**Background**

A university robotics laboratory studies how visitors behave in museum halls. It needs a round, wheeled indoor robot that maps the hall, follows people with a lidar, locates voices with a microphone array and shows its state by three light rings. Two are built a year. The laboratory has hand tools and a bench, and does its own repairs. The maker is a small prototype workshop that can machine, weld, form sheet and print, with outside suppliers for castings, mouldings, extrusions, coatings, circuit boards and catalogue parts.

**Goals**

- Drive at 1.2 m/s, climb 1:12 ramps and cross 10 mm door sills forwards.
- Run for two hours on a charge, at 100 W on average.
- Give the lidar its full view, with no more than a tenth of its circle hidden.
- Carry at least 40 microphones in a flat array at least 250 mm across, above the lidar and away from its spindle.
- Show light on every side.
- Notice knee-high obstacles within 1 m ahead, at the sides and behind.
- Let one person change batteries without lifting off the upper body.

**Constraints**

- Turn on the spot in a 700 mm aisle; stand no higher than 1,050 mm; weigh at most 35 kg.
- Lidar supplied: 85 mm across, 144 mm high, four M5 threads on a 64 mm circle. Its beams leave 91 mm above its foot, from 11° up to 31° down.
- Stay upright and whole under a 200 N hand pressing down on the upper rim or on a stop button, or pushing the front at shin height.
- Offer a standing person an emergency stop from every side. Stop within 1 m from full speed on the level, and hold on 1:12 without power. A dead robot must still be pushable.
- Dry indoor floors, 12 V supply.
- Parts cost up to €8,000 a robot, without lidar and computer.

# The design

**What the hall asks of it**

I take 27.5 kg as the working mass, or 270 N. The centre of mass is estimated at 300 mm up and 71 mm behind the drive axle. With the castor trailing 230 mm behind the axle, the drive wheels carry 69%, or 186 N.

A 1:12 ramp needs 270/12 = 22 N, which is 1.1 N m at each 195 mm wheel. The sill is harder. To climb 10 mm the wheels must lift 186 N over a 43 mm lever, 8 N m for the pair. I therefore want 2.5 N m rated and 5 N m peak at each wheel.

**Lidar between, microphones above**

Putting the lidar on top would save the struts. But it would fill the middle of the array, shade the capsules and bring its spindle among them. So it stands on a pedestal, and the top light ring and microphones are carried over it.

Its beams leave 713 mm above the floor. Looking 31° down past the 545 mm lower rings, whose top is at 440 mm, needs 440 + 272.5 × tan 31° = 604 mm, so the body is out of view. A cone closes the top of the body below the beams.

Four 15 × 1.5 mm aluminium tubes hold the top ring, at both sides and 10° either side of the rear. Four at equal spacing would put one or two in the forward view, where the robot drives. Each tube hides about 4.7°. The 25 mm clamps at their heads catch the highest beams and hide 8.2° each, 33° in all.

The price is an overhang at the front. A 200 N hand there pulls on the rear struts with 200 × 210/174 = 241 N, or 121 N each, which the clamps must hold by friction. Sockets with shoulders set the ring's height, and the pinch screws are tightened last.

**A round body round an off-centre axle**

Two driven wheels and a castor turn on the spot with two motors. Four driven wheels would need more motors or scrub the floor.

The batteries end 207 mm behind the ring's centre. With the axle central, the same base would reach 247 mm back, but the ring posts leave only 231 mm. The axle therefore lies 40 mm ahead of centre. Turning sweeps 2 × (272.5 + 40) = 625 mm.

Most of the electronics stand on a deck that uses the 70 mm gap between the lower rings. A storey of their own would take at least the computer's 50 mm, nearly half of the 113 mm left under the height limit, and raise the weight.

**Two motors that don't fit in line**

Each gearmotor with encoder and brake is 144.5 mm long from its mounting face. Two end to end need 289 mm, and the chassis is 258 mm wide inside. So one lies ahead of the axle and one behind, each driving through a T5 belt from 20 to 40 teeth. The gearbox gives 1.4 N m and 235 rpm, which the belt turns into about 2.65 N m and 118 rpm: 1.2 m/s.

At 5 N m the belt pulls 5/0.0318 = 157 N. An outer bearing in a cheek plate takes 157 × 17.5/29.5 = 93 N of it, and the gearbox the other 64 N.

The wheel has its own 12 mm C45 axle in two 6001 bearings, 22 mm apart between centres. If the whole weight and a 200 N hand came on one wheel, 470 N × 19 mm would bend the axle at the outer bearing with 53 MPa. A 200 N sideways shove at the tread adds 200 N × 97.5 mm and brings it to 168 MPa, still below the 340 MPa at which normalised C45 yields.

**Stopping without falling**

Braking harder than 9.81 × 71/300 = 2.3 m/s² makes the robot nod. Its spring-applied brakes give 0.06 × 19.2 × 2 = 2.3 N m a wheel, or 47 N together: 1.7 m/s², and 0.42 m from full speed before reaction time. They also hold the 22 N of a 1:12 ramp. A lever frees them straight from the batteries, so that the robot can be pushed with its controller dead.

Flat batteries would leave the brakes on, and the robot would have to be pushed against 47 N or more. The lever therefore also takes 12 V from a small pack in the charging jack: 2 × 0.33 = 0.7 A, where the jack carries 5 A. The lever is thrown before the pack is plugged in. It then shuts the way to the batteries, so that the pack feeds only the brakes and their buzzer. The pack goes with the robot.

Down a 1:12 ramp a robot of 31 kg pulls with 25 N, which leaves (47 − 25)/31 = 0.7 m/s². From full speed it would need 1.0 m to stop, more than twice as far as on the level. At 0.7 m/s, 0.35 m is enough, again before reaction time. The inertial sensor shows the slope only once the robot is on it, and slowing down at 1.5 m/s² takes (1.2² − 0.7²)/(2 × 1.5) = 0.32 m. The computer therefore calls for 0.7 m/s from the map, at least 0.4 m before a ramp's head, and from the sensor on the way down; the controller keeps to it. A ramp missing from the map would still be entered at full speed, so each hall's map must be checked for ramps before the robot runs there.

A hand on the front rim can still tip it, so two acetal rollers stand 155 mm ahead of the axle and 18 mm clear of the floor. The foot of a 1:12 ramp uses 13 mm of that. At 25 mm the robot would nod 9.5° before they caught it; at 18 mm it nods 6.8°. Once the robot has nodded on to them, its weight holds it with 270 N × 193 mm = 52 N m, against 200 N × 119 mm = 24 N m from the hand. Two tail rollers, 10 mm clear, catch a lean on a rear quarter.

One stop button is on the cone. The other is in the rear rim of the top ring, 930 mm up. Each has two contacts, for two relays in series.

**Lead low down**

Three 12 V 9 Ah lead blocks hold 324 Wh at their 20-hour rate, but give only about 230 Wh when emptied in two hours; two hours at 100 W take 200 Wh. A lithium pack would save several kilograms, but it costs more and takes away low weight that steadies the robot. The 35 kg limit allows the 7.7 kg of lead.

**One light board for three rings**

Eight covers round 545 mm and six round 425 mm are both about 210 mm wide. So one 170 × 112 mm board with twelve lamps serves all 22 places. The covers are printed in natural nylon powder, which spreads the light; at 44 covers a year, a mould would not pay. Props under their rims carry a leaning hand down to the metal.

**Seeing what the lidar misses**

Its lowest beam meets the floor 713/tan 31° = 1.19 m out. Seven ultrasonic rangers look out through the gap between the lower rings: ahead, at both front corners, at both sides and two behind.

**Making two a year**

Cost rules out tooling, so the structure is laser-cut 5052 sheet, bent where needed: 3 mm for chassis and decks, 2 mm for light brackets, 1.2 mm for the cone. A welded frame would still need plates for bearings and boards. Bent flanges take pressed-in nuts, and holes have clearance for the bends' tolerance. Most posts are sawn and tapped aluminium bar. Axles, hubs and bearing housings are turned. Gearmotors, castor, tyres, belts, converters and switches are bought.

**Leads and the two halves**

Only three plugged leads pass from base to deck. The leads of the top lights, the microphones and the top stop button run inside three struts, and part at M8 couplings that pass the 12 mm bore.

**Putting it together and opening it**

The base gets its axles, drives, trays and batteries. The upper body is built on the bench. Once the wheels are on, it is set on two dowels and held by four M5 screws, which a ratchet reaches between the lower rings. Cone sides, lidar, struts, top ring, cone corners, microphones and lights follow.

For a battery, the lower rear cover comes off with its board and carrier, then the gate behind it: four screws. The posts leave 86 mm for a 65 mm battery.

**Check against the brief**

- Aisle: met, 625 mm. Height: met, 937 mm.
- Mass: met by estimate, 27.5 kg. A sum over the pieces comes nearer 31 kg; to be weighed.
- Speed and ramp: met by calculation. Sill: 8 of 10 N m by calculation, and 9 N m at 31 kg; to be tested.
- Two hours: to be tested, down to the 11.2 V at which the robot parks; full light shortens it.
- 12 V supply: met, three 12 V blocks in parallel.
- Lidar: met for most beams, with 19° or 5% hidden. At the highest it is 33° or 9%, before the beam's own width; to be tested.
- Microphones: met, 48 across 300 mm. The rear stop button stands about 6 mm above the capsules.
- Light on every side: met.
- Obstacles: missed at the rear quarters, where the rangers leave gaps; elsewhere to be tested. Two more must look there, clear of the deck's screws; the sonar board must make way for one, and needs inputs for both. Where the board and its leads then go has to be worked out.
- Batteries: met.
- 200 N hand: stays upright at the front rim by calculation; other directions, covers and brackets to be tested.
- Emergency stop from every side: not shown. From the front a hand must reach 272.5 + 188 = 461 mm in to the rear button. Whether a short person can do so has to be tried; if not, a third button must go at the front. Stop within 1 m on the level: to be tested. Holding on 1:12: met, 47 N against 22 N, or 25 N at 31 kg. Pushable when dead: met while the batteries hold some charge. With flat ones it needs the pack in the charging jack, to be tested; without the pack it must be pushed against 47 N or more.
- Cost: not costed; the parts must be priced against the €8,000 before release. Lead batteries, untooled sheet and the common light board serve it.

Weak spots: there is no bumper and no drop sensor, so the map must keep it from stairs. It needs a bumper, under 37 mm thick for the aisle, and sensors that see an edge beyond its stopping distance; both must trip the stop relays. The stop circuit has no certified safety level; the level it needs has to be worked out to ISO 13849-1, and the circuit built to it. Speed near people must be cut, by how much has to be worked out. About 112 N on the front rim already makes it nod, by 6.8°; whether the 5 mm that the front rollers keep over a ramp's foot are enough has to be tested.

The model that follows doesn't yet have the two further rangers, the bumper, the edge sensors or a stop circuit built to its level. All of them must be in it, and the speed near people set, before it is released.

design.py (build123d, millimetres) builds the pieces and their assembly, and ends with product, the parts list, where each made piece names the folder of its shop programs. Its other words: bodies: what moves as one, the first standing still; joins: how the copies of a body hold; joints: a tree, each at 0 in the pose drawn; couples: gears, screws, belts and cables; rolls: how it runs on the floor; cables: drawn only; order: each copy with the way it comes from, and how far; show: about six seconds of the product at work; along: threaded on before the wire is fixed; yearly: how many are made in a year; spec: the ratings, loads, sizes and flows of such a product; drives: what moves each axis. Part 1 of 4:

FILE: design.py
"""Wheeled research robot with three light rings, a lidar and a microphone array. The front is -y."""
import math

from build123d import *


# Sheet and plate
PLATE, SHEET, SKIN, RIB_T, THICK = 3, 2, 1.2, 1, 5
CLEAR = {3: 3.4, 4: 4.5, 5: 5.5, 6: 6.6, 8: 9}  # clearance holes, ISO 273
WIDE = {3: 3.6, 4: 4.8}  # its coarse series, for bent and printed pieces
PITCH = {3: 0.5, 4: 0.7, 5: 0.8, 6: 1, 8: 1.25}
SINK_D = 11.2  # countersink for ISO 10642 M5
CLINCH = {3: (4.2, 6.3, 1.5), 4: (5.4, 7.9, 2), 5: (6.4, 8.7, 2)}  # self-clinching nuts: shank, body, height
STANDOFF_D, PCB_T, PCB_HOLE = 4.2, 1.6, 3.2

# Light rings
RING_D, TOP_D, RING_H = 545, 425, 150
BOTTOM_Z, MIDDLE_Z, TOP_Z = 145, 365, 835  # mid heights
RING_COVERS, TOP_COVERS, SEAM = 8, 6, 1.5
COVER_WALL, COVER_RIM, COVER_EDGE, COVER_RIB = 2, 3, 1.5, 8
RING_PROP, TOP_PROP = 246, 156  # inner ends of the props under the rims
RIM_IN, TOP_RIM_R, TOP_LIP_R = 241, 171, 200  # inner edges of the covers' rims
COVER_SCREWS, COVER_BOSS_D, COVER_BOSS_L, COVER_SINK = (156, 58), 9, 15, 6.4
HATCH_ANGLE, HATCH_SLEEVE, HATCH_CAGE, HATCH_KEY = 180, (12, 0.5), (9, 9), 5  # sleeve and its gap, room for the screw's head and its depth, key hole
LED_PITCH, LED_COLUMNS, LED_ROWS = 48, 4, 3
LIGHT_BOARD, LIGHT_RELIEF, LIGHT_PLUG = (170, 112), 10, (70, 46)
LIGHT_SCREW_AT, COVER_SPIGOT, SPIGOT_HOLE = 16, (6.2, 1.2), 6.8
CARRIER, CARRIER_SPINE, CARRIER_END = (168, 70), 20, 18
POST_W, POST_T, POST_PITCH = 12, 8, 98
RING_FACE, TOP_FACE = 239, 175  # outer faces of the posts
HOOP_Z, HOOP_R, HOOP_IN, HOOP_LUG = 75, 250, 232, 24
UPPER_Z, UPPER_R = 429, 263  # upper deck
LOW_FORMER_Z, HIGH_FORMER_Z, FORMER_R, FORMER_IN = 765, 892, 194, 148
TAPPED = {4: 10, 5: 14}  # depth of blind threads

# Cone, pedestal and lidar
CONE_Z, CONE_H, CONE_BASE, CONE_TOP, CONE_GAP = 440, 115, 234, 58, 1
CONE_FOOT, CONE_FOOT_SCREWS, CONE_FOOT_AT = (144, 11.5), 126, 6.5
CONE_HEAD, CONE_HEAD_AT = (80, 12), 50
RIB_LEG, RIB_PAST, RIB_SHORT, RIB_TIP = 7, 6, 4, 15
CAP_W, SEAT_W, SEAT_Z = 120, 100, 617
PEDESTAL_D, PEDESTAL_PITCH = 16, 70
CAP_CABLE, CAP_CABLE_Y = 18, 30
LIDAR_D, LIDAR_BASE, LIDAR_H, LIDAR_GAP = 85, 62, 144, 1.5
LIDAR_PCD, LIDAR_DOWELS = 64, 40
IMU, IMU_Y, IMU_SCREWS = (40, 44, 48), -15, 28
STOP_ANGLE, STOP_AT = -135, 62  # stop button, up a rear corner panel, clear of the struts
STOP_HOLE, STOP_ROOM, STOP_SINK = 22.3, 43, 12  # its seat to IEC 60947-5-1, and the panel's hole round it
STOP_SEAT, STOP_FOOT, STOP_FOOT_SCREWS = (56, 28, 50), 14, 40  # width, and reach down and up the slope
STOP_WINDOW, STOP_WINDOW_R = (46, 28), 154  # in the upper deck, for the contacts
TOP_STOP_ANGLE, TOP_STOP_R, TOP_STOP_Z = 180, 188, TOP_Z + RING_H / 2  # second stop button, in the top ring's rim behind the microphones
TOP_STOP_HOLE, TOP_STOP_SEAT, TOP_STOP_ROOM, TOP_STOP_SCREW_R = 16.2, (40, 32), 1.5, 184  # its seat to IEC 60947-5-1
TOP_STOP_NOTCH = 18  # in the former, round its tags

# Struts
STRUT_D, STRUT_WALL, STRUT_LEAN = 15, 1.5, 7.5
STRUT_R, STRUT_AT = 212, 480  # the struts' radius at this height
STRUT_ANGLES = (90, -90, 170, -170)
LEAD_STRUTS = STRUT_ANGLES[:2] + STRUT_ANGLES[3:]  # the leads of the top lights, the microphones and the top stop button run in these
BLOCK_L, BLOCK_W, BLOCK_SLIT, BLOCK_SCREWS, SOCKET = 35, 25, 1.5, 15, 25
FOOT_R, FOOT_H, HEAD_R, HEAD_H = 197, 40, 158, 18  # inner face and height of the clamp blocks
BLOCK_SCREW_AT, PINCH_AT, PINCH_DOWN = 5, 29.5, 9
HEAD_SOCKET, SOCKET_LEAD, STRUT_END, STRUT_PLAY = 14, 1.5, 27, 0.1  # the struts' ends are turned
COUPLING, COUPLING_Z, BUSH_BORE = (10, 64), 750, 8.5  # M8 plug and socket in each lead, at the top of its strut

# Microphone array
MIC_PLATE_D, MIC_STANDOFF = 340, 6
MIC_RINGS = ((150, 18), (115, 15), (80, 9), (45, 6))  # radius, capsules
MIC_D, MIC_H, WINDSCREEN_D, WINDSCREEN_H = 9.7, 6.7, 22, 19
MIC_BOARD_R, MIC_BOARD_IN, MIC_BOARD_GAP = 164, 26, 3
MIC_SCREWS, MIC_PLUG = ((154, 40), (154, -40), (58, 0)), (98, 0)  # radius, angle
MOUNT_D, MOUNT_H, MOUNT_STUD, MOUNT_R, MOUNT_ROOM = 15, 15, 10, 158, 18
AUDIO_BOARD, AUDIO_SCREWS = (76, 76), (64, 64)

# Running gear
WHEEL_D, TYRE_W, TRACK = 195, 47, 330
AXLE_Y, CASTOR_Y = -40, 160
TYRE_SEAT, TYRE_STRETCH, TYRE_SHOULDER, TYRE_BEAD = 120, 3, 16, 40
ROLLER_D, ROLLER_Y, ROLLER_LIFT, ROLLER_EDGE = 40, -195, 18, 2  # a 1:12 ramp's foot takes 13 of the lift
TAIL_LIFT, TAIL_WINDOW = 10, (4, 5)  # rear ones, abreast of the castor's wheel; inset and corner radius of the window in their arms
ROLLER_PIN, ROLLER_PLAY, ROLLER_WASHER = (8, 16, 11), (0.1, 0.2), (12, 6.4, 1.6)  # ISO 7379 8 x 16 with its M6 end, ISO 7089
ARM_T, ARM_EYES, ARM_SCREWS = 4, (9, 11), (80, 125)  # radii round the screws and the roller's pin; heights
RIM_WEB, RIM_WALL, RIM_LIP, RIM_SQUEEZE, RIM_PCD = 4, 3.5, 7.5, 1, 44

# Drive, measured along the axle from the robot's middle
AXLE_D, AXLE_FROM, AXLE_TO, COLLAR_D = 12, 88, 179, 15
BEARING_D, BEARING_W, BEARING_IN, BEARINGS_AT = 28, 8, 17.1, (120, 142)  # 6001
KEY_W, KEY_L, KEY_SHAFT, KEY_HUB, KEYS_AT = 4, 16, 2.5, 1.8, (100, 165)  # DIN 6885 A 4 x 4 x 16
CIRCLIP_T, GROOVE_D, GROOVE_W = 1.2, 29.4, 1.3  # DIN 472 for a 28 bore
HOUSING_D, HOUSING_FROM, HOUSING_TO, HOUSING_LIP, HOUSING_FLANGE, HOUSING_PCD = 36, 116, 152, 24, (60, 8), 49
HUB_NOSE, HUB_FLANGE, HUB_PILOT, HUB_TO = 16, (55, 7), 24, 180
BELT_AT, BELT_PITCH, BELT_TEETH, BELT_W = 106.5, 5, 56, 10  # T5
WHEEL_TEETH, MOTOR_TEETH, PULLEY_FACE, PULLEY_FLANGE = 40, 20, 12, 1.5
WHEEL_PULLEY, MOTOR_PULLEY = (70, 40, 8, 5, 12), (36, 23, 6, 4, 8)  # flange, hub, hub length, set screw and its length
MOTOR_AT, MOTOR_D, GEARBOX_L, MOTOR_L, ENCODER_L = 89, 42, 41.5, 67, 14
MOTOR_BOSS, MOTOR_PCD, MOTOR_SHAFT, MOTOR_SHAFT_L = 25, 35, 8, 22  # face of the IG42 type
BRAKE_D, BRAKE_L, MOTOR_PLUGS = 36, 22, {"motor": -10, "encoder": 0, "brake": 10}
SLEEVE_D, SLEEVE_FROM, SLEEVE_DEEP, SLEEVE_NECK, SLEEVE_SLOT = 12, 92, 20.5, (10, 1.5), (4.5, 6.5)  # the motor pulley's shaft
CHEEK_AT, CHEEK_BEARING, CHEEK_WALL = 116, (8, 10.6, 16, 5), 5  # 688: bore, inner ring, outside, width
CHEEK_POST_D, CHEEK_PITCH, CHEEK_LUG, CHEEK_THREAD = 10, 52, 6, 11
BRACKET_W, BRACKET_FOOT, BRACKET_NUTS = 46, 30, (28, 16)
BELT_SLACKEN, BELT_TIGHTEN = 7, 3  # travel of a motor in its slots
CASTOR_H, CASTOR_D, CASTOR_W, CASTOR_TRAIL, CASTOR_T = 100, 75, 25, 30, 2.5
CASTOR_PLATE, CASTOR_HOLES = (77, 67), (61.5, 51.5)

# Base
FLOOR_Z, DECK_Z, CHASSIS_W, FLANGE_X = 56, 234, 264, 160
NOSE_Y, FLOOR_END, FLANGE_FROM, FLANGE_END = -145, 60, -128, 145
WALL_TAIL = ((60, 72), (110, 98), (175, 98), (175, 135), (145, 200))  # y, z
WALL_WINDOWS = ((-60, 192, 80, 44), (65, 188, 110, 44))  # y, z, length, height
NOSE_Z, NOSE_FLANGE, NOSE_SCREWS = (68, 228), 20, (-132, (145, 210))
NOSE_WINDOWS = ((190, 210, 56), (104, 220, 52))  # z, width, height
TRAY_Z, TRAY_Y, TRAY_FLANGE, TRAY_SCREWS, TRAY_CABLES = 140, (-140, 44), 20, (-100, 30), (-5, -40)
BAY_END, BAY_FRONT, BAY_LIP, BAY_SCREWS = 172, 34, 16, (72, 158)
GATE, GATE_SCREWS = (140, 52), 60
FLANGE_SCREW_UP = 15
BATTERY, BATTERY_Y, BATTERY_TABS = (65, 151, 94), 132, (44, 63)  # 12 V 9 Ah block
TAB, BATTERY_FUSE, CLIP_UP = (6.3, 0.8, 6), (14, 20, 20), 4.5
CLAMP_W, CLAMP_FOOT, CLAMP_SCREW_AT = 30, 15, 8
BAY_FLOOR_T, BAY_WINDOW = 6, (34, 100)
PAD_T, PAD_SQUEEZE, SIDE_PAD_L = 6, 1.5, 50  # the side pads take up a pack of 192 to 198
DECK_FLATS, DECK_CABLES, RING_FEED = 440, (-10, -32), (110, 165)
DECK_WINDOWS = ((188, -52, 40, 56), (-188, -52, 40, 56), (-188, 52, 40, 56), (72, -34, 90, 40), (-82, -75, 80, 32))
GROMMET, DECK_GROMMET = 25, 40  # holes for cables
ROD_D, COLUMN_D, DECK_POST_X, DECK_POST_Y, HEAD_ROOM = 15, 12, 149, (-114, 0, 114), 12
STAY_R, STAY_ANGLES = 213, (14, -14, 120, -120)
DECK_SCREW_Y, DECK_SLOT, DRIVER_ROOM = (-92, 136), 2, 14  # each screw faces an opening between two ring posts
DOWEL_Y, DOWEL_HOLE, DOWEL_SLIP, DOWEL_SLOT = 60, 3.97, 4.1, (8, 4.2)
UPPER_WINDOWS = ((35, 120, 180, 130), (0, -130, 250, 150), (102, 0, 60, 70), (-102, 0, 60, 70))
UPPER_ROUND, UPPER_ROUNDS = 64, (370, 130)

# Equipment on the deck: size, place, screws apart
COMPUTER = ((115, 110, 50), (62, -118), 70)
LIDAR_BOX = ((100, 70, 35), (-69, -135), 70)
COMPUTER_SUPPLY, LIDAR_SUPPLY = ((64, 58, 22), (90, 24), 44), ((64, 58, 22), (-90, -20), 44)
LIGHT_SUPPLY, RADIO = ((74, 74, 32), (12, 35), 50), ((70, 50, 25), (-90, 42), 50)
RJ45, USB_A, BARREL, JACK_DEEP = (12, 11), (12.5, 5.2), (6.5, 6.5), 10  # mouths of the sockets
JACKS = {COMPUTER: {"network": (RJ45, -38, 24), "controller": (USB_A, -10, 20), "sensor": (USB_A, -10, 36), "lights": (USB_A, 14, 20), "audio": (USB_A, 14, 36),
                    "supply": (BARREL, 42, 24)},
         LIDAR_BOX: {"network": (RJ45, 26, 22), "lidar": (BARREL, 0, 22), "supply": (BARREL, -28, 22)}}  # in the back face: mouth, along, up
SONAR_D, SONAR_L, SONAR_Z, SONAR_TONGUE = 16, 26, 260, 24
RAIL, RAIL_R, TONGUE_FOOT = (220, 14), 200, 200
SONAR_R, TONGUE_TOP, RAIL_RELIEF, TONGUE_SLOT = 216, 278, 3, (25, 3)
SONAR_ANGLES = (0, 45, 90, 157.5, -157.5, -90, -45)  # each looks between two ring posts
PANEL_W, PANEL_R, PANEL_TOP, PANEL_PITCH = 100, 200, 284, 24

# Boards: size, place, and the middles of their plugs
BOARD_RISE, BOARD_MARGIN = 10, 5
POWER = ((110, 170), (66, -47), {"battery": (42, -66), "motors": (-17, 20), "loom": (-44, 26), "controller": (-30, 72),
                                 "left brake": (-50, 3), "right brake": (-50, -8)})
POWER_POSTS = ((3, -80), (14, 14))  # two more posts take the push on fuses and plugs
MAIN_FUSES, FUSE_PEG = ((26, -68), (-14, -68)), 2.4  # holders of the two large blade fuses, behind the nose's window
DRIVER = ((100, 90), (-70, -87), {"supply": (0, -36), "left": (44, 0), "right": (-44, 0), "link": (0, 40)})
CONTROLLER = ((100, 60), (-70, 5), {"link": (-8, 23), "left": (30, 23), "right": (30, -23), "supply": (-45, 3), "sonar": (-8, -23), "usb": (22, 0)})
JUNCTION = ((110, 76), (-62, 114), {"loom": (36, 4), "computer": (22, -31), "lights": (6, -31), "lidar": (-10, -31), "charge": (48, 2), "radio": (-50, -10),
                                    "switch": (36, 23), "reset": (36, 33), "stop": (22, 33), "top stop": (10, 22), "release": (-4, 33)})
SONAR = ((50, 80), (188, 55), {"link": (0, -34), **dict(zip(SONAR_ANGLES, ((-17, -22), (17, -20), (17, 0), (17, 20), (-17, 23), (-17, 8), (-17, -7))))})
LIGHTS = ((100, 60), (70, 110), {"supply": (-41, 10), "bottom": (26, 22), "middle": (2, 22), "top": (-22, 22), "usb": (28, -16)})
AUDIO_PLUGS, AUDIO_USB = {0: (0, 28), 120: (28, -12), 240: (-28, -12)}, (0, -20)

AXLE_Z, DECK_TOP, WALL_X, FLOOR_TOP = WHEEL_D / 2, DECK_Z + PLATE, CHASSIS_W / 2 - PLATE, FLOOR_Z + PLATE
UPPER_TOP, CAP_Z = UPPER_Z + PLATE, CONE_Z + CONE_H
LOW = (Align.CENTER, Align.CENTER, Align.MIN)
HIGH = (Align.CENTER, Align.CENTER, Align.MAX)
ONWARD = (Align.CENTER, Align.MIN)


def sin(a):
    return math.sin(math.radians(a))


def cos(a):
    return math.cos(math.radians(a))


def tan(a):
    return math.tan(math.radians(a))


def turned(x, y, a):
    return x * cos(a) - y * sin(a), x * sin(a) + y * cos(a)


def outward(r, a):
    """The point at radius r, a degrees round from the front."""
    return turned(0, -r, a)


def grid(size, at=(0, 0)):
    return [(at[0] + i * size[0] / 2, at[1] + j * size[1] / 2) for i in (-1, 1) for j in (-1, 1)]


def round_about(count, start=0):
    return [start + k * 360 / count for k in range(count)]


def tangent(a, a_r, b, b_r):
    """The ends of the line that touches two circles, on the right of the way from a to b."""
    out = (b - a).normalized().rotate(Axis.Z, -math.degrees(math.acos((a_r - b_r) / (b - a).length)))
    return a + out * a_r, b + out * b_r


def bend_radius(t):
    return 4 if t == PLATE else t


def bend(edge, width, angle, t):
    """An edge bend. edge lies on the sheet's underside with y pointing off it; gives the like plane of the flange beyond."""
    centre = edge.origin + edge.z_dir * (bend_radius(t) + t if angle > 0 else -bend_radius(t))
    with BuildSketch(Plane(edge.origin, edge.x_dir, -edge.y_dir), mode=Mode.PRIVATE) as section:
        Rectangle(width, t, align=ONWARD)
    revolve(section.sketch, Axis(centre, edge.x_dir * math.copysign(1, angle)), abs(angle))
    about = Axis((0, 0, 0), edge.x_dir)
    return Plane(centre + (edge.origin - centre).rotate(about, angle), edge.x_dir, edge.z_dir.rotate(about, angle))


def edge_at(x, y, way):
    """The edge of a flat sheet through x, y that looks along way."""
    return Plane((x, y, 0), (way[1], -way[0], 0), (0, 0, 1))


def flange(edge, width, length, angle, t, holes=(), corner=3):
    """A bend and a straight flange with round corners; holes are (along, out, diameter)."""
    plane = bend(edge, width, angle, t)
    with BuildSketch(plane, mode=Mode.PRIVATE) as leg:
        Rectangle(width, length, align=ONWARD)
        fillet(leg.vertices().group_by(Axis.Y)[-1], corner)
        for x, y, d in holes:
            with Locations((x, y)):
                Circle(d / 2, mode=Mode.SUBTRACT)
    extrude(leg.sketch, t, dir=plane.z_dir)
    return plane


def holes(d, places):
    """Round holes in the open sketch."""
    with Locations(*places):
        Circle(d / 2, mode=Mode.SUBTRACT)


def blind(plane, d, depth=None):
    """A blind tapped hole that enters against the plane's z: thread, tap drill and its point."""
    depth = depth or TAPPED[d]
    core, drilled = (d - PITCH[d]) / 2, depth + 3 * PITCH[d]
    with BuildSketch(Plane(plane.origin, plane.x_dir, -plane.y_dir), mode=Mode.PRIVATE) as section:
        Polygon((0, 0), (0, -drilled - core / tan(59)), (core, -drilled), (core, -depth), (d / 2, -depth), (d / 2, 0), align=None)
    revolve(section.sketch, Axis(plane.origin, plane.z_dir), mode=Mode.SUBTRACT)


def facing(at, way, x=None):
    """The place at a point whose z points along way."""
    return (Plane(at, x, way) if x else Plane(at, z_dir=way)).location


UP, DOWN, RIGHT, LEFT, FRONT, BACK = (0, 0, 1), (0, 0, -1), (1, 0, 0), (-1, 0, 0), (0, -1, 0), (0, 1, 0)


# ---------------------------------------------------------------- standard parts
HEADS = {"ISO7380": {3: (5.7, 1.65, 2), 4: (7.6, 2.2, 2.5), 5: (9.5, 2.75, 3), 8: (14, 4.4, 5)},
         "ISO4762": {4: (7, 4, 3)}, "ISO10642": {5: (11.2, 3.1, 3)}}  # diameter, height, key


def make_screw(standard, d, length):
    across, high, key = HEADS[standard][d]
    head = {"ISO7380": [(d / 2, 0), (across / 2, 0), (across / 2, 0.15 * high), (0.4 * across, 0.65 * high), (0.22 * across, high), (0, high)],
            "ISO4762": [(d / 2, 0), (across / 2, 0), (across / 2, 0.9 * high), (0.45 * across, high), (0, high)],
            "ISO10642": [(d / 2, -high), (across / 2, 0), (0, 0)]}[standard]
    with BuildPart() as part:
        with BuildSketch(Plane.XZ):
            Polygon((0, -length), (0.38 * d, -length), (d / 2, 0.12 * d - length), *head, align=None)
        revolve(axis=Axis.Z)
        with BuildSketch(Plane.XY.offset(head[-1][1])):
            RegularPolygon(key / 2, 6, major_radius=False)
        extrude(amount=-0.55 * high, mode=Mode.SUBTRACT)
    return part.part


def ring(outer, inner, height):
    with BuildPart() as part:
        Cylinder(outer / 2, height, align=LOW)
        Hole(inner / 2)
    return part.part


def make_clinch_nut(d):
    shank, across, height = CLINCH[d]
    with BuildPart() as part:
        Cylinder(across / 2, height, align=LOW)
        Cylinder(shank / 2, 0.9, align=HIGH)
        Hole(d / 2)
    return part.part


def make_hex_nut(d, flats, height):
    with BuildPart() as part:
        with BuildSketch():
            RegularPolygon(flats / 2, 6, major_radius=False)
            Circle(d / 2, mode=Mode.SUBTRACT)
        extrude(amount=height)
    return part.part


def make_lock_nut(d):
    flats, hexagon, height = {4: (7, 3.2, 5), 8: (13, 6.8, 9.2)}[d]
    with BuildPart() as part:
        add(make_hex_nut(d, flats, hexagon))
        Cylinder(0.47 * flats, height, align=LOW)
        Hole(d / 2)
    return part.part


def make_shoulder_screw():
    """ISO 7379; the shoulder seats on z = 0."""
    d, length, end = ROLLER_PIN
    with BuildPart() as part:
        turned_profile([(0, -end), (4.8, -end), (6, 0.6 - end), (6, -2.6), (4.6, -2.6), (4.6, 0), (d, 0), (d, length), (13, length), (13, length + 5), (12, length + 5.5), (0, length + 5.5)])
        with BuildSketch(Plane.XY.offset(length + 5.5)):
            RegularPolygon(2, 6, major_radius=False)
        extrude(amount=-3.3, mode=Mode.SUBTRACT)
    return part.part


def make_dowel():
    with BuildPart() as part:
        Cylinder(2, 8, align=LOW)
        chamfer(part.edges().filter_by(GeomType.CIRCLE), 0.4)
    return part.part


def make_grommet(hole, bore, across, panel):
    """A flange above the sheet, and a tapered lip that snaps through it."""
    with BuildPart() as part:
        Cylinder(across / 2, 2.5, align=LOW)
        fillet(part.edges().sort_by(Axis.Z)[-1], 1.5)
        Cylinder(hole / 2, panel, align=HIGH)
        with Locations((0, 0, -panel)):
            Cone(hole / 2 - 0.5, hole / 2 + 1, 3, align=HIGH)
        Hole(bore / 2)
    return part.part


def make_cable_bush():
    """It is slit, and goes round its lead once that is threaded; an upper one grips the socket of the lead's coupling."""
    with BuildPart() as part:
        Cylinder(STRUT_BORE / 2 + 2, 1.5, align=LOW)
        Cylinder(STRUT_BORE / 2 + 0.3, PLATE, align=HIGH)
        Hole(BUSH_BORE / 2)
        Box(0.3, STRUT_BORE, 3 * PLATE, align=(Align.CENTER, Align.MIN, Align.CENTER), mode=Mode.SUBTRACT)
    return part.part


def make_lead_coupling():
    """Plug and socket screwed together; each passes the bore of a strut."""
    d, length = COUPLING
    with BuildPart() as part:
        turned_profile([(0, 0), (6, 0), (d - 1, 12), (d - 1, length / 2 - 8), (d, length / 2 - 8), (d, length / 2 + 8), (d - 1, length / 2 + 8), (d - 1, length - 12), (6, length), (0, length)])
    return part.part


def board(size, screws=None, pegs=()):
    with BuildPart() as part:
        with BuildSketch():
            RectangleRounded(*size, 3)
            holes(PCB_HOLE, screws or board_screws((size, (0, 0))))
            if pegs:
                holes(FUSE_PEG, pegs)
        extrude(amount=PCB_T)
    return part.part


def board_screws(which):
    return grid([side - 2 * BOARD_MARGIN for side in which[0]], which[1])


# ---------------------------------------------------------------- drive, one for each wheel
def belt_centres():
    """Distance between the pulleys that the endless belt gives."""
    apart = (BELT_TEETH - (WHEEL_TEETH + MOTOR_TEETH) / 2) * BELT_PITCH / 2
    for _ in range(20):
        lean = math.asin((WHEEL_PITCH_R - MOTOR_PITCH_R) / apart)
        apart = (BELT_TEETH * BELT_PITCH - WHEEL_PITCH_R * (math.pi + 2 * lean) - MOTOR_PITCH_R * (math.pi - 2 * lean)) / 2 / math.cos(lean)
    return apart, lean


WHEEL_PITCH_R, MOTOR_PITCH_R = (n * BELT_PITCH / 2 / math.pi for n in (WHEEL_TEETH, MOTOR_TEETH))
BELT_C, BELT_LEAN = belt_centres()
BELT_RUN = BELT_C * math.cos(BELT_LEAN)
WHEEL_PHASE = 90 - math.degrees(BELT_LEAN) + 21 * 360 / WHEEL_TEETH + 180 / WHEEL_TEETH  # teeth in mesh, keys upward
MOTOR_PHASE = 90 - math.degrees(BELT_LEAN + (BELT_PITCH / 2 - BELT_RUN) % BELT_PITCH / MOTOR_PITCH_R) + 180
DRIVES = [Pos(0, AXLE_Y, AXLE_Z) * Rot(0, 0, a) * facing((0, 0, 0), RIGHT, FRONT) for a in (0, 180)]  # z along the axle, x toward the motor
AXLES = [drive * Rot(0, 0, WHEEL_PHASE) for drive in DRIVES]
MOTORS = [drive * Pos(BELT_C, 0, MOTOR_AT) * Rot(0, 0, 180) for drive in DRIVES]
SHAFTS = [drive * Pos(BELT_C, 0, 0) * Rot(0, 0, MOTOR_PHASE) for drive in DRIVES]
HOUSING_SCREWS = [outward(HOUSING_PCD / 2, a) for a in round_about(4, 45)]
MOTOR_SCREWS = [outward(MOTOR_PCD / 2, a) for a in round_about(4, 45)]
RIM_SCREWS = [outward(RIM_PCD / 2, a) for a in round_about(4, 45)]
BRACKET_HOLES = [(s * BRACKET_NUTS[0] / 2, FLOOR_TOP - AXLE_Z, -bend_radius(PLATE) - BRACKET_NUTS[1]) for s in (-1, 1)]
BRACKET_SCREWS = [(motor * Pos(p)).position for motor in MOTORS for p in BRACKET_HOLES]
CHEEK_POSTS, CHEEK_POST_L = [(0, s * CHEEK_PITCH / 2) for s in (-1, 1)], CHEEK_AT - MOTOR_AT - PLATE
HUB_FROM, HUB_FACE = BEARINGS_AT[1] + BEARING_W, TRACK / 2 - RIM_WEB
BEARING_SEAT, SLIP_SEAT, BEARING_BORE, LEAD_IN = AXLE_D + 0.01, AXLE_D - 0.03, BEARING_D + 0.01, 0.5  # the bearings sit on m5 and in H7
GROOVE_AT = BEARINGS_AT[0] - 0.05
HUB_NECK = [(HUB_NOSE, HUB_FROM), (HUB_NOSE, HUB_FROM + 0.5), (HUB_PILOT - 2, HUB_FROM + 3.5), (HUB_PILOT - 2, HUB_FACE - HUB_FLANGE[1])]  # it bears on the inner ring only


def turned_profile(points):
    """Revolves an outline of (diameter, z) points about z."""
    with BuildSketch(Plane.XZ, mode=Mode.PRIVATE) as section:
        Polygon(*[(d / 2, z) for d, z in points], align=None)
    revolve(section.sketch, Axis.Z)


AXLE_OUTLINE = [(SLIP_SEAT - 2 * LEAD_IN, AXLE_FROM), (SLIP_SEAT, AXLE_FROM + LEAD_IN), (SLIP_SEAT, BEARINGS_AT[0] - 1), (BEARING_SEAT, BEARINGS_AT[0]),
                (BEARING_SEAT, BEARINGS_AT[0] + BEARING_W), (COLLAR_D, BEARINGS_AT[0] + BEARING_W), (COLLAR_D, BEARINGS_AT[1]), (BEARING_SEAT, BEARINGS_AT[1]),
                (BEARING_SEAT, HUB_FROM - 0.5), (SLIP_SEAT, HUB_FROM), (SLIP_SEAT, AXLE_TO - LEAD_IN), (SLIP_SEAT - 2 * LEAD_IN, AXLE_TO)]


def make_axle():
    with BuildPart() as part:
        turned_profile([(0, AXLE_FROM), *AXLE_OUTLINE, (0, AXLE_TO)])
        with BuildSketch(Plane.YZ.offset(AXLE_D / 2 - KEY_SHAFT)):
            with Locations(*[(0, z) for z in KEYS_AT]):
                SlotOverall(KEY_L, KEY_W, rotation=90)
        extrude(amount=AXLE_D, mode=Mode.SUBTRACT)
        blind(Plane.XY.offset(AXLE_TO), 4)
    return part.part


def make_bearing_housing():
    wall, (across, thick), groove = CHASSIS_W / 2, HOUSING_FLANGE, GROOVE_AT
    with BuildPart() as part:
        turned_profile([(BEARING_BORE + 2 * LEAD_IN, HOUSING_FROM), (HOUSING_D - 2 * LEAD_IN, HOUSING_FROM), (HOUSING_D, HOUSING_FROM + LEAD_IN), (HOUSING_D, wall),
                        (across, wall), (across, wall + thick), (HOUSING_D, wall + thick), (HOUSING_D, HOUSING_TO - LEAD_IN), (HOUSING_D - 2 * LEAD_IN, HOUSING_TO),
                        (HOUSING_LIP, HOUSING_TO), (HOUSING_LIP, HUB_FROM), (BEARING_BORE, HUB_FROM), (BEARING_BORE, groove), (GROOVE_D, groove),
                        (GROOVE_D, groove - GROOVE_W), (BEARING_BORE, groove - GROOVE_W), (BEARING_BORE, HOUSING_FROM + LEAD_IN)])
        with Locations(*[(x, y, wall) for x, y in HOUSING_SCREWS]):
            Cylinder(2, thick, align=LOW, mode=Mode.SUBTRACT)
    return part.part


def make_hub():
    across, thick = HUB_FLANGE
    with BuildPart() as part:
        turned_profile([(AXLE_D + 2 * LEAD_IN, HUB_FROM), *HUB_NECK, (across, HUB_FACE - thick), (across, HUB_FACE), (HUB_PILOT, HUB_FACE),
                        (HUB_PILOT, HUB_TO - LEAD_IN), (HUB_PILOT - 2 * LEAD_IN, HUB_TO), (AXLE_D, HUB_TO), (AXLE_D, HUB_FROM + LEAD_IN)])
        Box(AXLE_D / 2 + KEY_HUB, KEY_W, HUB_TO, align=(Align.MIN, Align.CENTER, Align.MIN), mode=Mode.SUBTRACT)
        with Locations(*[(x, y, HUB_FACE) for x, y in RIM_SCREWS]):
            Cylinder(2.5, thick, align=HIGH, mode=Mode.SUBTRACT)
    return part.part


def make_rim_half():
    """Two of these, web to web, clamp the tyre's beads."""
    lip, inner = TYRE_BEAD / 2 - RIM_SQUEEZE, TYRE_SEAT - 2 * RIM_WALL
    with BuildPart() as part:
        turned_profile([(HUB_PILOT + 0.4, 0), (TYRE_SEAT - 2, 0), (TYRE_SEAT, 1), (TYRE_SEAT, lip), (TYRE_SEAT + 2 * RIM_LIP, lip), (TYRE_SEAT + 2 * RIM_LIP, lip + 3),
                        (inner, lip + 3), (inner, RIM_WEB + 2), (inner - 4, RIM_WEB), (HUB_PILOT + 0.4, RIM_WEB)])
        for a in round_about(8):  # ribs
            with BuildSketch(Plane.XZ.rotated((0, 0, a))):
                Polygon((HUB_FLANGE[0] / 2 + 2, RIM_WEB), (inner / 2 + 1, RIM_WEB), (inner / 2 + 1, lip), align=None)
            extrude(amount=1.5, both=True)
        with Locations(*RIM_SCREWS):
            Hole(CLEAR[5] / 2)
    return part.part


def make_rim_plate():
    """Spreads the screws' force over the nylon."""
    with BuildPart() as part:
        with BuildSketch():
            Circle(HUB_FLANGE[0] / 2)
            holes(HUB_PILOT + 0.5, [(0, 0)])
            holes(CLEAR[5], RIM_SCREWS)
        extrude(amount=SHEET)
    return part.part


def make_tyre():
    with BuildPart() as part:
        with BuildSketch(Plane.XZ) as section:
            r, seat = WHEEL_D / 2, TYRE_SEAT / 2
            Polygon((seat - TYRE_STRETCH / 2, -TYRE_BEAD / 2), (seat + 8, -TYRE_BEAD / 2), (seat + 14, -TYRE_W / 2), (r, -TYRE_W / 2),
                    (r, TYRE_W / 2), (seat + 14, TYRE_W / 2), (seat + 8, TYRE_BEAD / 2), (seat - TYRE_STRETCH / 2, TYRE_BEAD / 2), align=None)
            fillet(section.vertices().group_by(Axis.X)[-1], TYRE_SHOULDER)
            with Locations((r, -5), (r, 5)):  # tread grooves
                Rectangle(5, 2.5, mode=Mode.SUBTRACT)
        revolve(axis=Axis.Z)
    return part.part


def make_key():
    with BuildPart() as part:
        with BuildSketch():
            SlotOverall(KEY_L, KEY_W)
        extrude(amount=KEY_W)
        chamfer(part.edges().group_by(Axis.Z)[0] + part.edges().group_by(Axis.Z)[-1], 0.2)
    return part.part


def make_circlip():
    with BuildPart() as part:
        with BuildSketch():
            Circle(GROOVE_D / 2)
            with Locations((0, -0.6)):
                Circle(GROOVE_D / 2 - 2.3, mode=Mode.SUBTRACT)
            with Locations((-4.9, -11), (4.9, -11)):  # lugs for the pliers
                Circle(2.3)
                Circle(1, mode=Mode.SUBTRACT)
            Rectangle(5.4, GROOVE_D, align=(Align.CENTER, Align.MAX), mode=Mode.SUBTRACT)
        extrude(amount=CIRCLIP_T)
    return part.part


def pulley_from(sizes):
    return BELT_AT - PULLEY_FACE / 2 - PULLEY_FLANGE - sizes[2]


def pulley(teeth, bore, sizes, keyed):
    across, hub, hub_l, screw, _ = sizes
    tip = teeth * BELT_PITCH / 2 / math.pi - 0.42
    with BuildPart() as part:
        Cylinder(hub / 2, hub_l, align=LOW)
        with Locations((0, 0, hub_l), (0, 0, hub_l + PULLEY_FLANGE + PULLEY_FACE)):
            Cylinder(across / 2, PULLEY_FLANGE, align=LOW)
        with BuildSketch(Plane.XY.offset(hub_l + PULLEY_FLANGE)):
            Circle(tip)
            with PolarLocations(tip, teeth):
                Polygon((0.3, 1.7), (-1.95, 0.9), (-1.95, -0.9), (0.3, -1.7), align=None, mode=Mode.SUBTRACT)
        extrude(amount=PULLEY_FACE)
        Hole(bore / 2)
        if keyed:
            Box(bore / 2 + KEY_HUB, KEY_W, across, align=(Align.MIN, Align.CENTER, Align.MIN), mode=Mode.SUBTRACT)
        with Locations(facing((0, 0, hub_l / 2), RIGHT), facing((0, 0, hub_l / 2), BACK)):
            Cylinder(screw / 2, hub, align=LOW, mode=Mode.SUBTRACT)
    return part.part


WHEEL_SET, MOTOR_SET = (AXLE_D / 2 - KEY_SHAFT + KEY_W, SLIP_SEAT / 2), (MOTOR_SHAFT / 2 - 1, MOTOR_SHAFT / 2)  # where the set screws bear


def set_screws(sizes, tips):
    """One bears on the key or the flat, the other on the shaft."""
    hub_l, screw, length = sizes[2:]
    with BuildPart() as part:
        for way, tip in zip((RIGHT, BACK), tips):
            with BuildSketch(Plane((0, 0, hub_l / 2), z_dir=way).offset(tip)):
                Circle(screw / 2)
            extrude(amount=length)
            with BuildSketch(Plane((0, 0, hub_l / 2), z_dir=way).offset(tip + length)):
                RegularPolygon(screw / 4, 6, major_radius=False)
            extrude(amount=-length / 2, mode=Mode.SUBTRACT)
    return part.part


def along_belt(s, h):
    """The point s along the belt from the top of the wheel pulley, h outside its pitch line."""
    r1, r2, a = WHEEL_PITCH_R, MOTOR_PITCH_R, BELT_LEAN
    if s < BELT_RUN:
        return (r1 + h) * math.sin(a) + s * math.cos(a), (r1 + h) * math.cos(a) - s * math.sin(a)
    s -= BELT_RUN
    if s < r2 * (math.pi - 2 * a):
        return BELT_C + (r2 + h) * math.sin(a + s / r2), (r2 + h) * math.cos(a + s / r2)
    s -= r2 * (math.pi - 2 * a)
    if s < BELT_RUN:
        return BELT_C + (r2 + h) * math.sin(a) - s * math.cos(a), -(r2 + h) * math.cos(a) - s * math.sin(a)
    t = a - math.pi / 2 - (s - BELT_RUN) / r1
    return (r1 + h) * math.cos(t), (r1 + h) * math.sin(t)


def make_belt():
    tooth = ((-1.325, -0.5), (-0.888, -1.7), (0.888, -1.7), (1.325, -0.5))  # T5
    (x1, y1), (x2, y2) = along_belt(0, 0.5), along_belt(BELT_RUN, 0.5)
    with BuildPart() as part:
        with BuildSketch():
            with BuildLine():
                Line((x1, y1), (x2, y2))
                ThreePointArc((x2, y2), (BELT_C + MOTOR_PITCH_R + 0.5, 0), (x2, -y2))
                Line((x2, -y2), (x1, -y1))
                ThreePointArc((x1, -y1), (-WHEEL_PITCH_R - 0.5, 0), (x1, y1))
            make_face()
            Polygon(*[along_belt((k + 0.5) * BELT_PITCH + u, h) for k in range(BELT_TEETH) for u, h in tooth], align=None, mode=Mode.SUBTRACT)
        extrude(amount=BELT_W / 2, both=True)
    return part.part


def make_gearbox():
    with BuildPart() as part:
        Cylinder(MOTOR_D / 2, GEARBOX_L, align=HIGH)
        chamfer(part.edges().filter_by(GeomType.CIRCLE), 0.4)
        Cylinder(MOTOR_BOSS / 2, 2.5, align=LOW)
        with Locations(*MOTOR_SCREWS):
            Cylinder(2, 8, align=HIGH, mode=Mode.SUBTRACT)
        Cylinder(MOTOR_SHAFT / 2 + 0.1, 16, mode=Mode.SUBTRACT)
    return part.part


MOTOR_END = GEARBOX_L + MOTOR_L + ENCODER_L


def make_motor():
    with BuildPart() as part:
        with Locations((0, 0, -GEARBOX_L)):
            Cylinder(MOTOR_D / 2 - 0.1, MOTOR_L, align=HIGH)
        fillet(part.edges().sort_by(Axis.Z)[0], 1.2)
        with Locations((0, 0, -MOTOR_END)):
            Cylinder(0.45 * MOTOR_D, ENCODER_L, align=LOW)  # the encoder's cap
    return part.part


def make_motor_brake():
    """Springs put it on, and 12 V frees it."""
    with BuildPart() as part:
        with Locations((0, 0, -MOTOR_END)):
            Cylinder(BRAKE_D / 2, BRAKE_L, align=HIGH)
        chamfer(part.edges().sort_by(Axis.Z)[0], 1)
        with Locations(*[(0, y, -MOTOR_END - BRAKE_L) for y in MOTOR_PLUGS.values()]):
            Box(15, 5, 4, align=HIGH)  # keyed plugs of motor, encoder and brake
    return part.part


def make_motor_shaft():
    with BuildPart() as part:
        with Locations((0, 0, MOTOR_SHAFT_L)):
            Cylinder(MOTOR_SHAFT / 2, MOTOR_SHAFT_L + 8, align=HIGH)
        chamfer(part.edges().sort_by(Axis.Z)[-1], 0.4)
        with Locations((MOTOR_SHAFT - 1, 0, MOTOR_SHAFT_L)):
            Box(MOTOR_SHAFT, MOTOR_SHAFT, 18, align=HIGH, mode=Mode.SUBTRACT)
    return part.part


JOURNAL, CHEEK_BORE, SLEEVE_SEAT = CHEEK_BEARING[0] + 0.006, CHEEK_BEARING[2] + 0.01, SLEEVE_D - 0.03  # the bearing sits on k5 and in H7
SLEEVE_TO, SLEEVE_BORE = CHEEK_AT + CHEEK_BEARING[3], MOTOR_SHAFT + 0.02
SLEEVE_OUTLINE = [(SLEEVE_SEAT - 2 * LEAD_IN, SLEEVE_FROM), (SLEEVE_SEAT, SLEEVE_FROM + LEAD_IN), (SLEEVE_SEAT, CHEEK_AT - SLEEVE_NECK[1]), (SLEEVE_NECK[0], CHEEK_AT - LEAD_IN),
                  (SLEEVE_NECK[0], CHEEK_AT), (JOURNAL, CHEEK_AT), (JOURNAL, SLEEVE_TO - LEAD_IN), (JOURNAL - 2 * LEAD_IN, SLEEVE_TO)]


def make_pulley_shaft():
    """A sleeve over the gearbox's shaft, with a journal beyond the belt. The pulley's set screws pass through its two slots."""
    bore, floor = SLEEVE_BORE, SLEEVE_FROM + SLEEVE_DEEP
    with BuildPart() as part:
        turned_profile([(0, floor + bore / 2 / tan(59)), (bore, floor), (bore, SLEEVE_FROM + LEAD_IN), (bore + 2 * LEAD_IN, SLEEVE_FROM), *SLEEVE_OUTLINE, (0, SLEEVE_TO)])
        with Locations(*[Pos(0, 0, SLEEVE_FROM) * Rot(0, 0, a) for a in (0, 90)]):
            Box(SLEEVE_D, *SLEEVE_SLOT, align=(Align.MIN, Align.CENTER, Align.MIN), mode=Mode.SUBTRACT)
    return part.part


def make_cheek():
    """It holds the bearing that takes most of the belt's pull off the gearbox; the journal centres it before its screws are tightened."""
    with BuildPart() as part:
        with BuildSketch():
            Circle(CHEEK_BEARING[2] / 2 + CHEEK_WALL)
            SlotCenterToCenter(CHEEK_PITCH, 2 * CHEEK_LUG, rotation=90)
            fillet([v for v in vertices() if v.Y and abs(v.Y) < CHEEK_PITCH / 2 - 1 and abs(v.X) > 1], CHEEK_LUG)
            holes(CLEAR[4], CHEEK_POSTS)
        extrude(amount=THICK)
        with Locations((0, 0, THICK)):
            CounterSinkHole(CHEEK_BORE / 2, CHEEK_BORE / 2 + LEAD_IN, counter_sink_angle=90)
    return part.part


def make_cheek_post():
    return rod(CHEEK_POST_L, CHEEK_THREAD, CHEEK_POST_D, 4)


def make_motor_bracket():
    low = FLOOR_TOP - AXLE_Z + PLATE + bend_radius(PLATE)
    with BuildPart() as part:
        with BuildSketch():
            Circle(BRACKET_W / 2)
            Rectangle(BRACKET_W, -low, align=(Align.CENTER, Align.MAX))
            SlotCenterToCenter(CHEEK_PITCH, 2 * CHEEK_LUG, rotation=90)
            with Locations((0, low)):
                Rectangle(BRACKET_W, CHEEK_LUG, align=(Align.CENTER, Align.MAX), mode=Mode.SUBTRACT)
            holes(MOTOR_BOSS + 0.3, [(0, 0)])
            holes(CLEAR[4], MOTOR_SCREWS + CHEEK_POSTS)
        extrude(amount=PLATE)
        flange(edge_at(0, low, (0, -1)), BRACKET_W, BRACKET_FOOT, -90, PLATE, [(x, BRACKET_NUTS[1], CLINCH[5][0]) for x, _, _ in BRACKET_HOLES])
    return part.part


# ---------------------------------------------------------------- anti-tip rollers
ROLLER_W, ROLLER_BORE = ROLLER_PIN[1] - ROLLER_PLAY[1], ROLLER_PIN[0] + ROLLER_PLAY[0]
ROLLER_AT, TAIL_AT = (ROLLER_Y, ROLLER_LIFT + ROLLER_D / 2), (CASTOR_Y + CASTOR_TRAIL, TAIL_LIFT + ROLLER_D / 2)  # y, z
ARM_HOLES, TAIL_HOLES = [(NOSE_SCREWS[0], z) for z in ARM_SCREWS], [(y, CASTOR_H + FLANGE_SCREW_UP) for y in BAY_SCREWS]
ROLLERS = [*[facing((s * (CHASSIS_W / 2 - ROLLER_WASHER[2]), *ROLLER_AT), (-s, 0, 0)) for s in (1, -1)],  # z from the shoulder's seat: inward at the front
           *[facing((s * (CHASSIS_W / 2 + ARM_T + ROLLER_WASHER[2]), *TAIL_AT), (s, 0, 0)) for s in (1, -1)]]  # and outward at the rear


def roller_arm(screws, pin, window=None):
    """It lies on the outside of a chassis wall, with x along the robot's y, and reaches down through the hoop."""
    with BuildPart() as part:
        with BuildSketch():
            with BuildLine():
                eyes = [(Vector(at), ARM_EYES[0]) for at in screws] + [(Vector(pin), ARM_EYES[1])]
                sides = [tangent(*a, *b) for a, b in zip(eyes, eyes[1:] + eyes[:1])]
                for (start, end), (after, _) in zip(sides, sides[1:] + sides[:1]):
                    Line(start, end)
                    TangentArc(end, after, tangent=end - start)
            make_face()
            holes(CLEAR[4], screws)
            holes(CLEAR[6], [pin])
        extrude(amount=ARM_T)
        if window:
            with BuildSketch() as opening:
                Polygon(*screws, pin, align=None)
                offset(amount=-window[0])
                fillet(opening.vertices(), window[1])
            extrude(amount=ARM_T, mode=Mode.SUBTRACT)
    return part.part


def make_roller_arm():
    return roller_arm(ARM_HOLES, ROLLER_AT)


def make_tail_arm():
    """Its roller catches the robot when a hand leans on a rear quarter. It shares the battery tray's screws."""
    return roller_arm(TAIL_HOLES[::-1], TAIL_AT, TAIL_WINDOW)


def make_roller():
    with BuildPart() as part:
        Cylinder(ROLLER_D / 2, ROLLER_W, align=LOW)
        chamfer(part.edges().filter_by(GeomType.CIRCLE), ROLLER_EDGE)
        Hole(ROLLER_BORE / 2)
        chamfer(part.edges().filter_by(GeomType.CIRCLE).sort_by(SortBy.RADIUS)[:2], LEAD_IN)
    return part.part


# ---------------------------------------------------------------- castor
CASTOR = Pos(0, CASTOR_Y, CASTOR_H) * Rot(0, 0, -90)
CASTOR_BOLTS = grid(CASTOR_HOLES[::-1], (0, CASTOR_Y))
CASTOR_AXLE, CASTOR_CROWN = (-CASTOR_TRAIL, 0, CASTOR_D / 2 - CASTOR_H), -CASTOR_T - 9


def make_castor_plate():
    with BuildPart() as part:
        with BuildSketch():
            RectangleRounded(*CASTOR_PLATE, 6)
            holes(8.2, grid(CASTOR_HOLES))
        extrude(amount=-CASTOR_T)
        with Locations((0, 0, -CASTOR_T)):
            Cone(23, 18, 4, align=HIGH)  # upper ball race
            Cylinder(5, 12, align=HIGH)  # king pin
        with Locations((0, 0, CASTOR_CROWN - CASTOR_T - 0.2)):
            Cone(4.8, 7.4, 2.4, align=HIGH)
    return part.part


def make_castor_fork():
    with BuildPart() as part:
        with BuildSketch(Plane.YZ):
            with Locations((0, CASTOR_CROWN - CASTOR_H)):
                RectangleRounded(32 + 2 * CASTOR_T, 2 * CASTOR_H, 2.5 * CASTOR_T)
                RectangleRounded(32, 2 * CASTOR_H - 2 * CASTOR_T, 1.5 * CASTOR_T, mode=Mode.SUBTRACT)
        extrude(amount=CASTOR_D, both=True)
        with BuildSketch(Plane.XZ):
            with Locations(CASTOR_AXLE[::2]):
                Circle(10.4)
            with Locations((0, CASTOR_CROWN - 4.5)):
                Rectangle(50, 9)
            make_hull()
        extrude(amount=CASTOR_D, both=True, mode=Mode.INTERSECT)
        with Locations((0, 0, CASTOR_CROWN)):
            Cone(25, 23, 4.5, align=LOW)  # lower ball race
            Cylinder(5.1, 27, mode=Mode.SUBTRACT)
        with Locations(facing(CASTOR_AXLE, BACK)):
            Cylinder(4, 49)
        for way in (FRONT, BACK):  # head and nut of the axle bolt
            with BuildSketch(Plane(CASTOR_AXLE, RIGHT, way).offset(16 + CASTOR_T)):
                RegularPolygon(6.4, 6, major_radius=False)
            extrude(amount=5.2)
    return part.part


def make_castor_wheel():
    with BuildPart() as part:
        Cylinder(CASTOR_D / 2, CASTOR_W)
        fillet(part.edges().filter_by(GeomType.CIRCLE), 4)
        with Locations((0, 0, CASTOR_W / 2), (0, 0, -CASTOR_W / 2)):
            Cylinder(25, 15, mode=Mode.SUBTRACT)
        Cylinder(9.2, 31.6)
        Hole(4.1)
    return part.part


# ---------------------------------------------------------------- chassis and trays
DECK_POSTS = [(s * DECK_POST_X, y) for s in (1, -1) for y in DECK_POST_Y]
# A bit ratchet reaches the deck screws through the gap between the lower rings. With them out, and three plugs pulled through the upper hatch, the upper body lifts off whole.
DECK_SCREWS = [(s * DECK_POST_X, y) for s in (1, -1) for y in DECK_SCREW_Y]
DOWELS = [(DECK_POST_X, s * DOWEL_Y) for s in (1, -1)]  # both in one flange, so that the bends' tolerance doesn't count
STAYS = [outward(STAY_R, a) for a in STAY_ANGLES]
WALL_SCREWS = {"nose": [(NOSE_SCREWS[0], z) for z in NOSE_SCREWS[1]], "tray": [(y, TRAY_Z + FLANGE_SCREW_UP) for y in TRAY_SCREWS], "bay": TAIL_HOLES}

BASE_BOARDS, DECK_BOARDS = (POWER, DRIVER, CONTROLLER), (LIGHTS, JUNCTION, SONAR)
BOARD_SCREWS = [p for which in BASE_BOARDS for p in board_screws(which)] + [(POWER[1][0] + x, POWER[1][1] + y) for x, y in POWER_POSTS]
DECK_BOARD_SCREWS = [p for which in DECK_BOARDS for p in board_screws(which)]
SHEET_BEND, PLATE_BEND = (t + bend_radius(t) for t in (SHEET, PLATE))  # from a flange's outer face to the start of its bend


def make_chassis():
    """A hat-shaped channel; the floor's underside is z = 0."""
    r, height = bend_radius(PLATE), DECK_Z - FLOOR_Z
    flat, top = WALL_X - r, height - PLATE - r
    with BuildPart() as part:
        with BuildSketch():
            with Locations((0, NOSE_Y)):
                Rectangle(2 * flat, FLOOR_END - NOSE_Y, align=ONWARD)
            with Locations(*[(p.X, p.Y + math.copysign((BELT_SLACKEN - BELT_TIGHTEN) / 2, AXLE_Y - p.Y)) for p in BRACKET_SCREWS]):  # the motors slide here
                SlotCenterToCenter(BELT_SLACKEN + BELT_TIGHTEN, CLEAR[5], rotation=90, mode=Mode.SUBTRACT)
        extrude(amount=PLATE)
        for s in (1, -1):
            bend(edge_at(s * flat, (NOSE_Y + FLOOR_END) / 2, (s, 0)), FLOOR_END - NOSE_Y, 90, PLATE)
            with BuildSketch(Plane((s * WALL_X, 0, -FLOOR_Z), BACK, RIGHT)):
                start = FLOOR_TOP + r
                Polygon((NOSE_Y, start), (FLOOR_END, start), *WALL_TAIL, (FLANGE_END, FLOOR_Z + top), (NOSE_Y, FLOOR_Z + top), align=None)
                for y, z, length, high in WALL_WINDOWS:
                    with Locations((y, z)):
                        RectangleRounded(length, high, 15, mode=Mode.SUBTRACT)
                holes(HOUSING_D + 0.3, [(AXLE_Y, AXLE_Z)])
                holes(CLEAR[4], [(AXLE_Y + y, AXLE_Z + z) for y, z in HOUSING_SCREWS])
                holes(WIDE[4], sum(WALL_SCREWS.values(), ARM_HOLES))
            extrude(amount=PLATE, dir=(s, 0, 0))
            middle, begin = (FLANGE_FROM + FLANGE_END) / 2, CHASSIS_W / 2 + r
            kinds = ((HEAD_ROOM, DECK_POSTS), (CLINCH[5][0], DECK_SCREWS), (DOWEL_HOLE, DOWELS))
            seats = [(s * (middle - y), abs(x) - begin, d) for d, places in kinds for x, y in places if x * s > 0]
            flange(Plane((s * CHASSIS_W / 2, middle, top), (0, -s, 0), (-s, 0, 0)), FLANGE_END - FLANGE_FROM, FLANGE_X - begin, -90, PLATE, seats, 8)
    return part.part


def wall_flanges(low, high, length, screws, out, t=SHEET):
    """The two flanges, from y = low to high, that are screwed to the chassis walls."""
    for s in (1, -1):
        middle, curve = (low + high) / 2, t + bend_radius(t)
        flange(edge_at(s * (WALL_X - curve), middle, (s, 0)), high - low, length, 90, t, [(s * (middle - y), out - curve, CLINCH[4][0]) for y in screws])


def make_nose_plate():
    """Lies with y downward along the robot's height."""
    low, high = (-z for z in NOSE_Z[::-1])
    with BuildPart() as part:
        with BuildSketch():
            with Locations((0, low)):
                Rectangle(2 * (WALL_X - SHEET_BEND), high - low, align=ONWARD)
            for z, width, height in NOSE_WINDOWS:  # for air, and for a hand at the plugs, fuses and belts
                with Locations((0, -z)):
                    RectangleRounded(width, height, 20, mode=Mode.SUBTRACT)
        extrude(amount=SHEET)
        wall_flanges(low, high, NOSE_FLANGE, [-z for z in NOSE_SCREWS[1] + ARM_SCREWS], NOSE_SCREWS[0] - NOSE_Y)
    return part.part


def make_board_tray():
    with BuildPart() as part:
        with BuildSketch():
            with Locations((0, TRAY_Y[0])):
                Rectangle(2 * (WALL_X - SHEET_BEND), TRAY_Y[1] - TRAY_Y[0], align=ONWARD)
            for size, at, _ in BASE_BOARDS:
                with Locations(at):
                    RectangleRounded(size[0] - 30, size[1] - 30, 10, mode=Mode.SUBTRACT)
            with Locations((POWER[1][0], BOARD_SCREWS[-1][1])):
                Rectangle(POWER[0][0] - 20, 20)
            holes(STANDOFF_D, BOARD_SCREWS)
            holes(GROMMET, [TRAY_CABLES])
        extrude(amount=SHEET)
        wall_flanges(TRAY_SCREWS[0] - 16, TRAY_Y[1], TRAY_FLANGE, TRAY_SCREWS, FLANGE_SCREW_UP)
    return part.part


PACK_W = 3 * BATTERY[0]
BAY_Z = CASTOR_H + PLATE
BATTERY_Z = BAY_Z + BAY_FLOOR_T
BATTERY_TOP = BATTERY_Z + BATTERY[2]
BATTERIES = [(k * BATTERY[0], BATTERY_Y) for k in (1, 0, -1)]
TABS = {s: [(x + s * BATTERY_TABS[0] / 2, y + BATTERY_TABS[1]) for x, y in BATTERIES] for s in (1, -1)}  # plus and minus
CLAMP_X, CLAMP_Z = (side + PAD_T - PAD_SQUEEZE for side in (PACK_W / 2, BATTERY_TOP))
CLAMP_SCREWS = [(s * (CLAMP_X + SHEET_BEND + CLAMP_SCREW_AT), BATTERY_Y) for s in (1, -1)]
GATE_Y, GATE_Z = BATTERY_Y + BATTERY[1] / 2, CASTOR_H - bend_radius(PLATE) - BAY_LIP
GATE_HOLES = [(s * GATE_SCREWS / 2, BAY_LIP / 2) for s in (1, -1)]
BAY_WALL = GATE_Y - BATTERY[1] - PAD_T + PAD_SQUEEZE  # a second pad on it presses the batteries against the gate
BAY_Y = (BAY_WALL + bend_radius(PLATE), GATE_Y - PLATE_BEND)


def make_battery_tray():
    """It carries the castor too."""
    half, (front, back) = WALL_X - PLATE_BEND, BAY_Y
    with BuildPart() as part:
        with BuildSketch():
            Polygon((-half, front), (half, front), (half, BAY_END), (PACK_W / 2, back), (-PACK_W / 2, back), (-half, BAY_END), align=None)
            holes(CLEAR[8], CASTOR_BOLTS)
            holes(CLINCH[4][0], CLAMP_SCREWS)
        extrude(amount=PLATE)
        flange(edge_at(0, front, (0, -1)), PACK_W, BAY_FRONT, 90, PLATE)
        flange(edge_at(0, back, (0, 1)), PACK_W, BAY_LIP, -90, PLATE, [(x, y, CLINCH[4][0]) for x, y in GATE_HOLES])
        wall_flanges(front, BAY_END, TRAY_FLANGE, BAY_SCREWS, FLANGE_SCREW_UP, PLATE)
    return part.part


def make_battery_floor():
    """The batteries slide on it, over the heads of the castor's screws."""
    with BuildPart() as part:
        with BuildSketch():
            with Locations((0, BAY_Y[0])):
                RectangleRounded(PACK_W - 5, BAY_Y[1] - BAY_Y[0], 5, align=ONWARD)
            holes(16, CASTOR_BOLTS)
            with Locations(*BATTERIES[::2]):
                RectangleRounded(*BAY_WINDOW, 10, mode=Mode.SUBTRACT)
        extrude(amount=BAY_FLOOR_T)
    return part.part


def make_battery_gate():
    """With the lower hatch and this off, the batteries come out backward between two ring posts, the middle one first."""
    with BuildPart() as part:
        with BuildSketch():
            RectangleRounded(*GATE, 5, align=ONWARD)
            holes(WIDE[4], GATE_HOLES)
        extrude(amount=SHEET)
    return part.part


def make_battery():
    with BuildPart() as part:
        Box(*BATTERY, align=LOW)
        fillet(part.edges().filter_by(Axis.Z), 3)
        with Locations(*[(s * BATTERY_TABS[0] / 2, BATTERY_TABS[1], BATTERY[2]) for s in (-1, 1)]):
            Box(*TAB, align=LOW)
    return part.part


def make_battery_fuse():
    with BuildPart() as part:
        Box(*BATTERY_FUSE, align=LOW)
        fillet(part.edges().filter_by(Axis.Z), 2)
        Box(TAB[0], TAB[1] - 0.1, TAB[2], align=LOW, mode=Mode.SUBTRACT)
    return part.part


def make_cable_clip():
    with BuildPart() as part:
        Box(14, 14, 1.5, align=LOW)
        with Locations(facing((0, 0, CLIP_UP), BACK)):
            Cylinder(3.4, 8)
            Cylinder(1.8, 8, mode=Mode.SUBTRACT)
    return part.part


def make_battery_clamp():
    """A hat over the three batteries; the underside of its crown is z = 0."""
    leg = CLAMP_Z - BAY_Z - SHEET_BEND - bend_radius(SHEET)
    with BuildPart() as part:
        Box(2 * (CLAMP_X - bend_radius(SHEET)), CLAMP_W, SHEET, align=LOW)
        for s in (1, -1):
            down = bend(edge_at(s * (CLAMP_X - bend_radius(SHEET)), 0, (s, 0)), CLAMP_W, -90, SHEET)
            with BuildSketch(down):
                Rectangle(CLAMP_W, leg, align=ONWARD)
            extrude(amount=SHEET, dir=down.z_dir)
            flange(down.shift_origin(down.origin + down.y_dir * leg), CLAMP_W, CLAMP_FOOT, 90, SHEET, [(0, CLAMP_SCREW_AT, WIDE[4])])
    return part.part


def pad(length):
    with BuildPart() as part:
        with BuildSketch():
            RectangleRounded(length, CLAMP_W, 3)
        extrude(amount=PAD_T)
    return part.part


def make_battery_pad():
    return pad(PACK_W - 5)


def make_side_pad():
    return pad(SIDE_PAD_L)


def make_power_board():
    return board(POWER[0], board_screws((POWER[0], (0, 0))) + list(POWER_POSTS), MAIN_FUSES)


def make_driver_board():
    return board(DRIVER[0])


def make_controller_board():
    return board(CONTROLLER[0])


def make_junction_board():
    return board(JUNCTION[0])


def make_sonar_board():
    return board(SONAR[0])


def make_light_controller():
    return board(LIGHTS[0])


# ---------------------------------------------------------------- light rings
def board_face(post_face):
    return post_face + PLATE + PCB_T
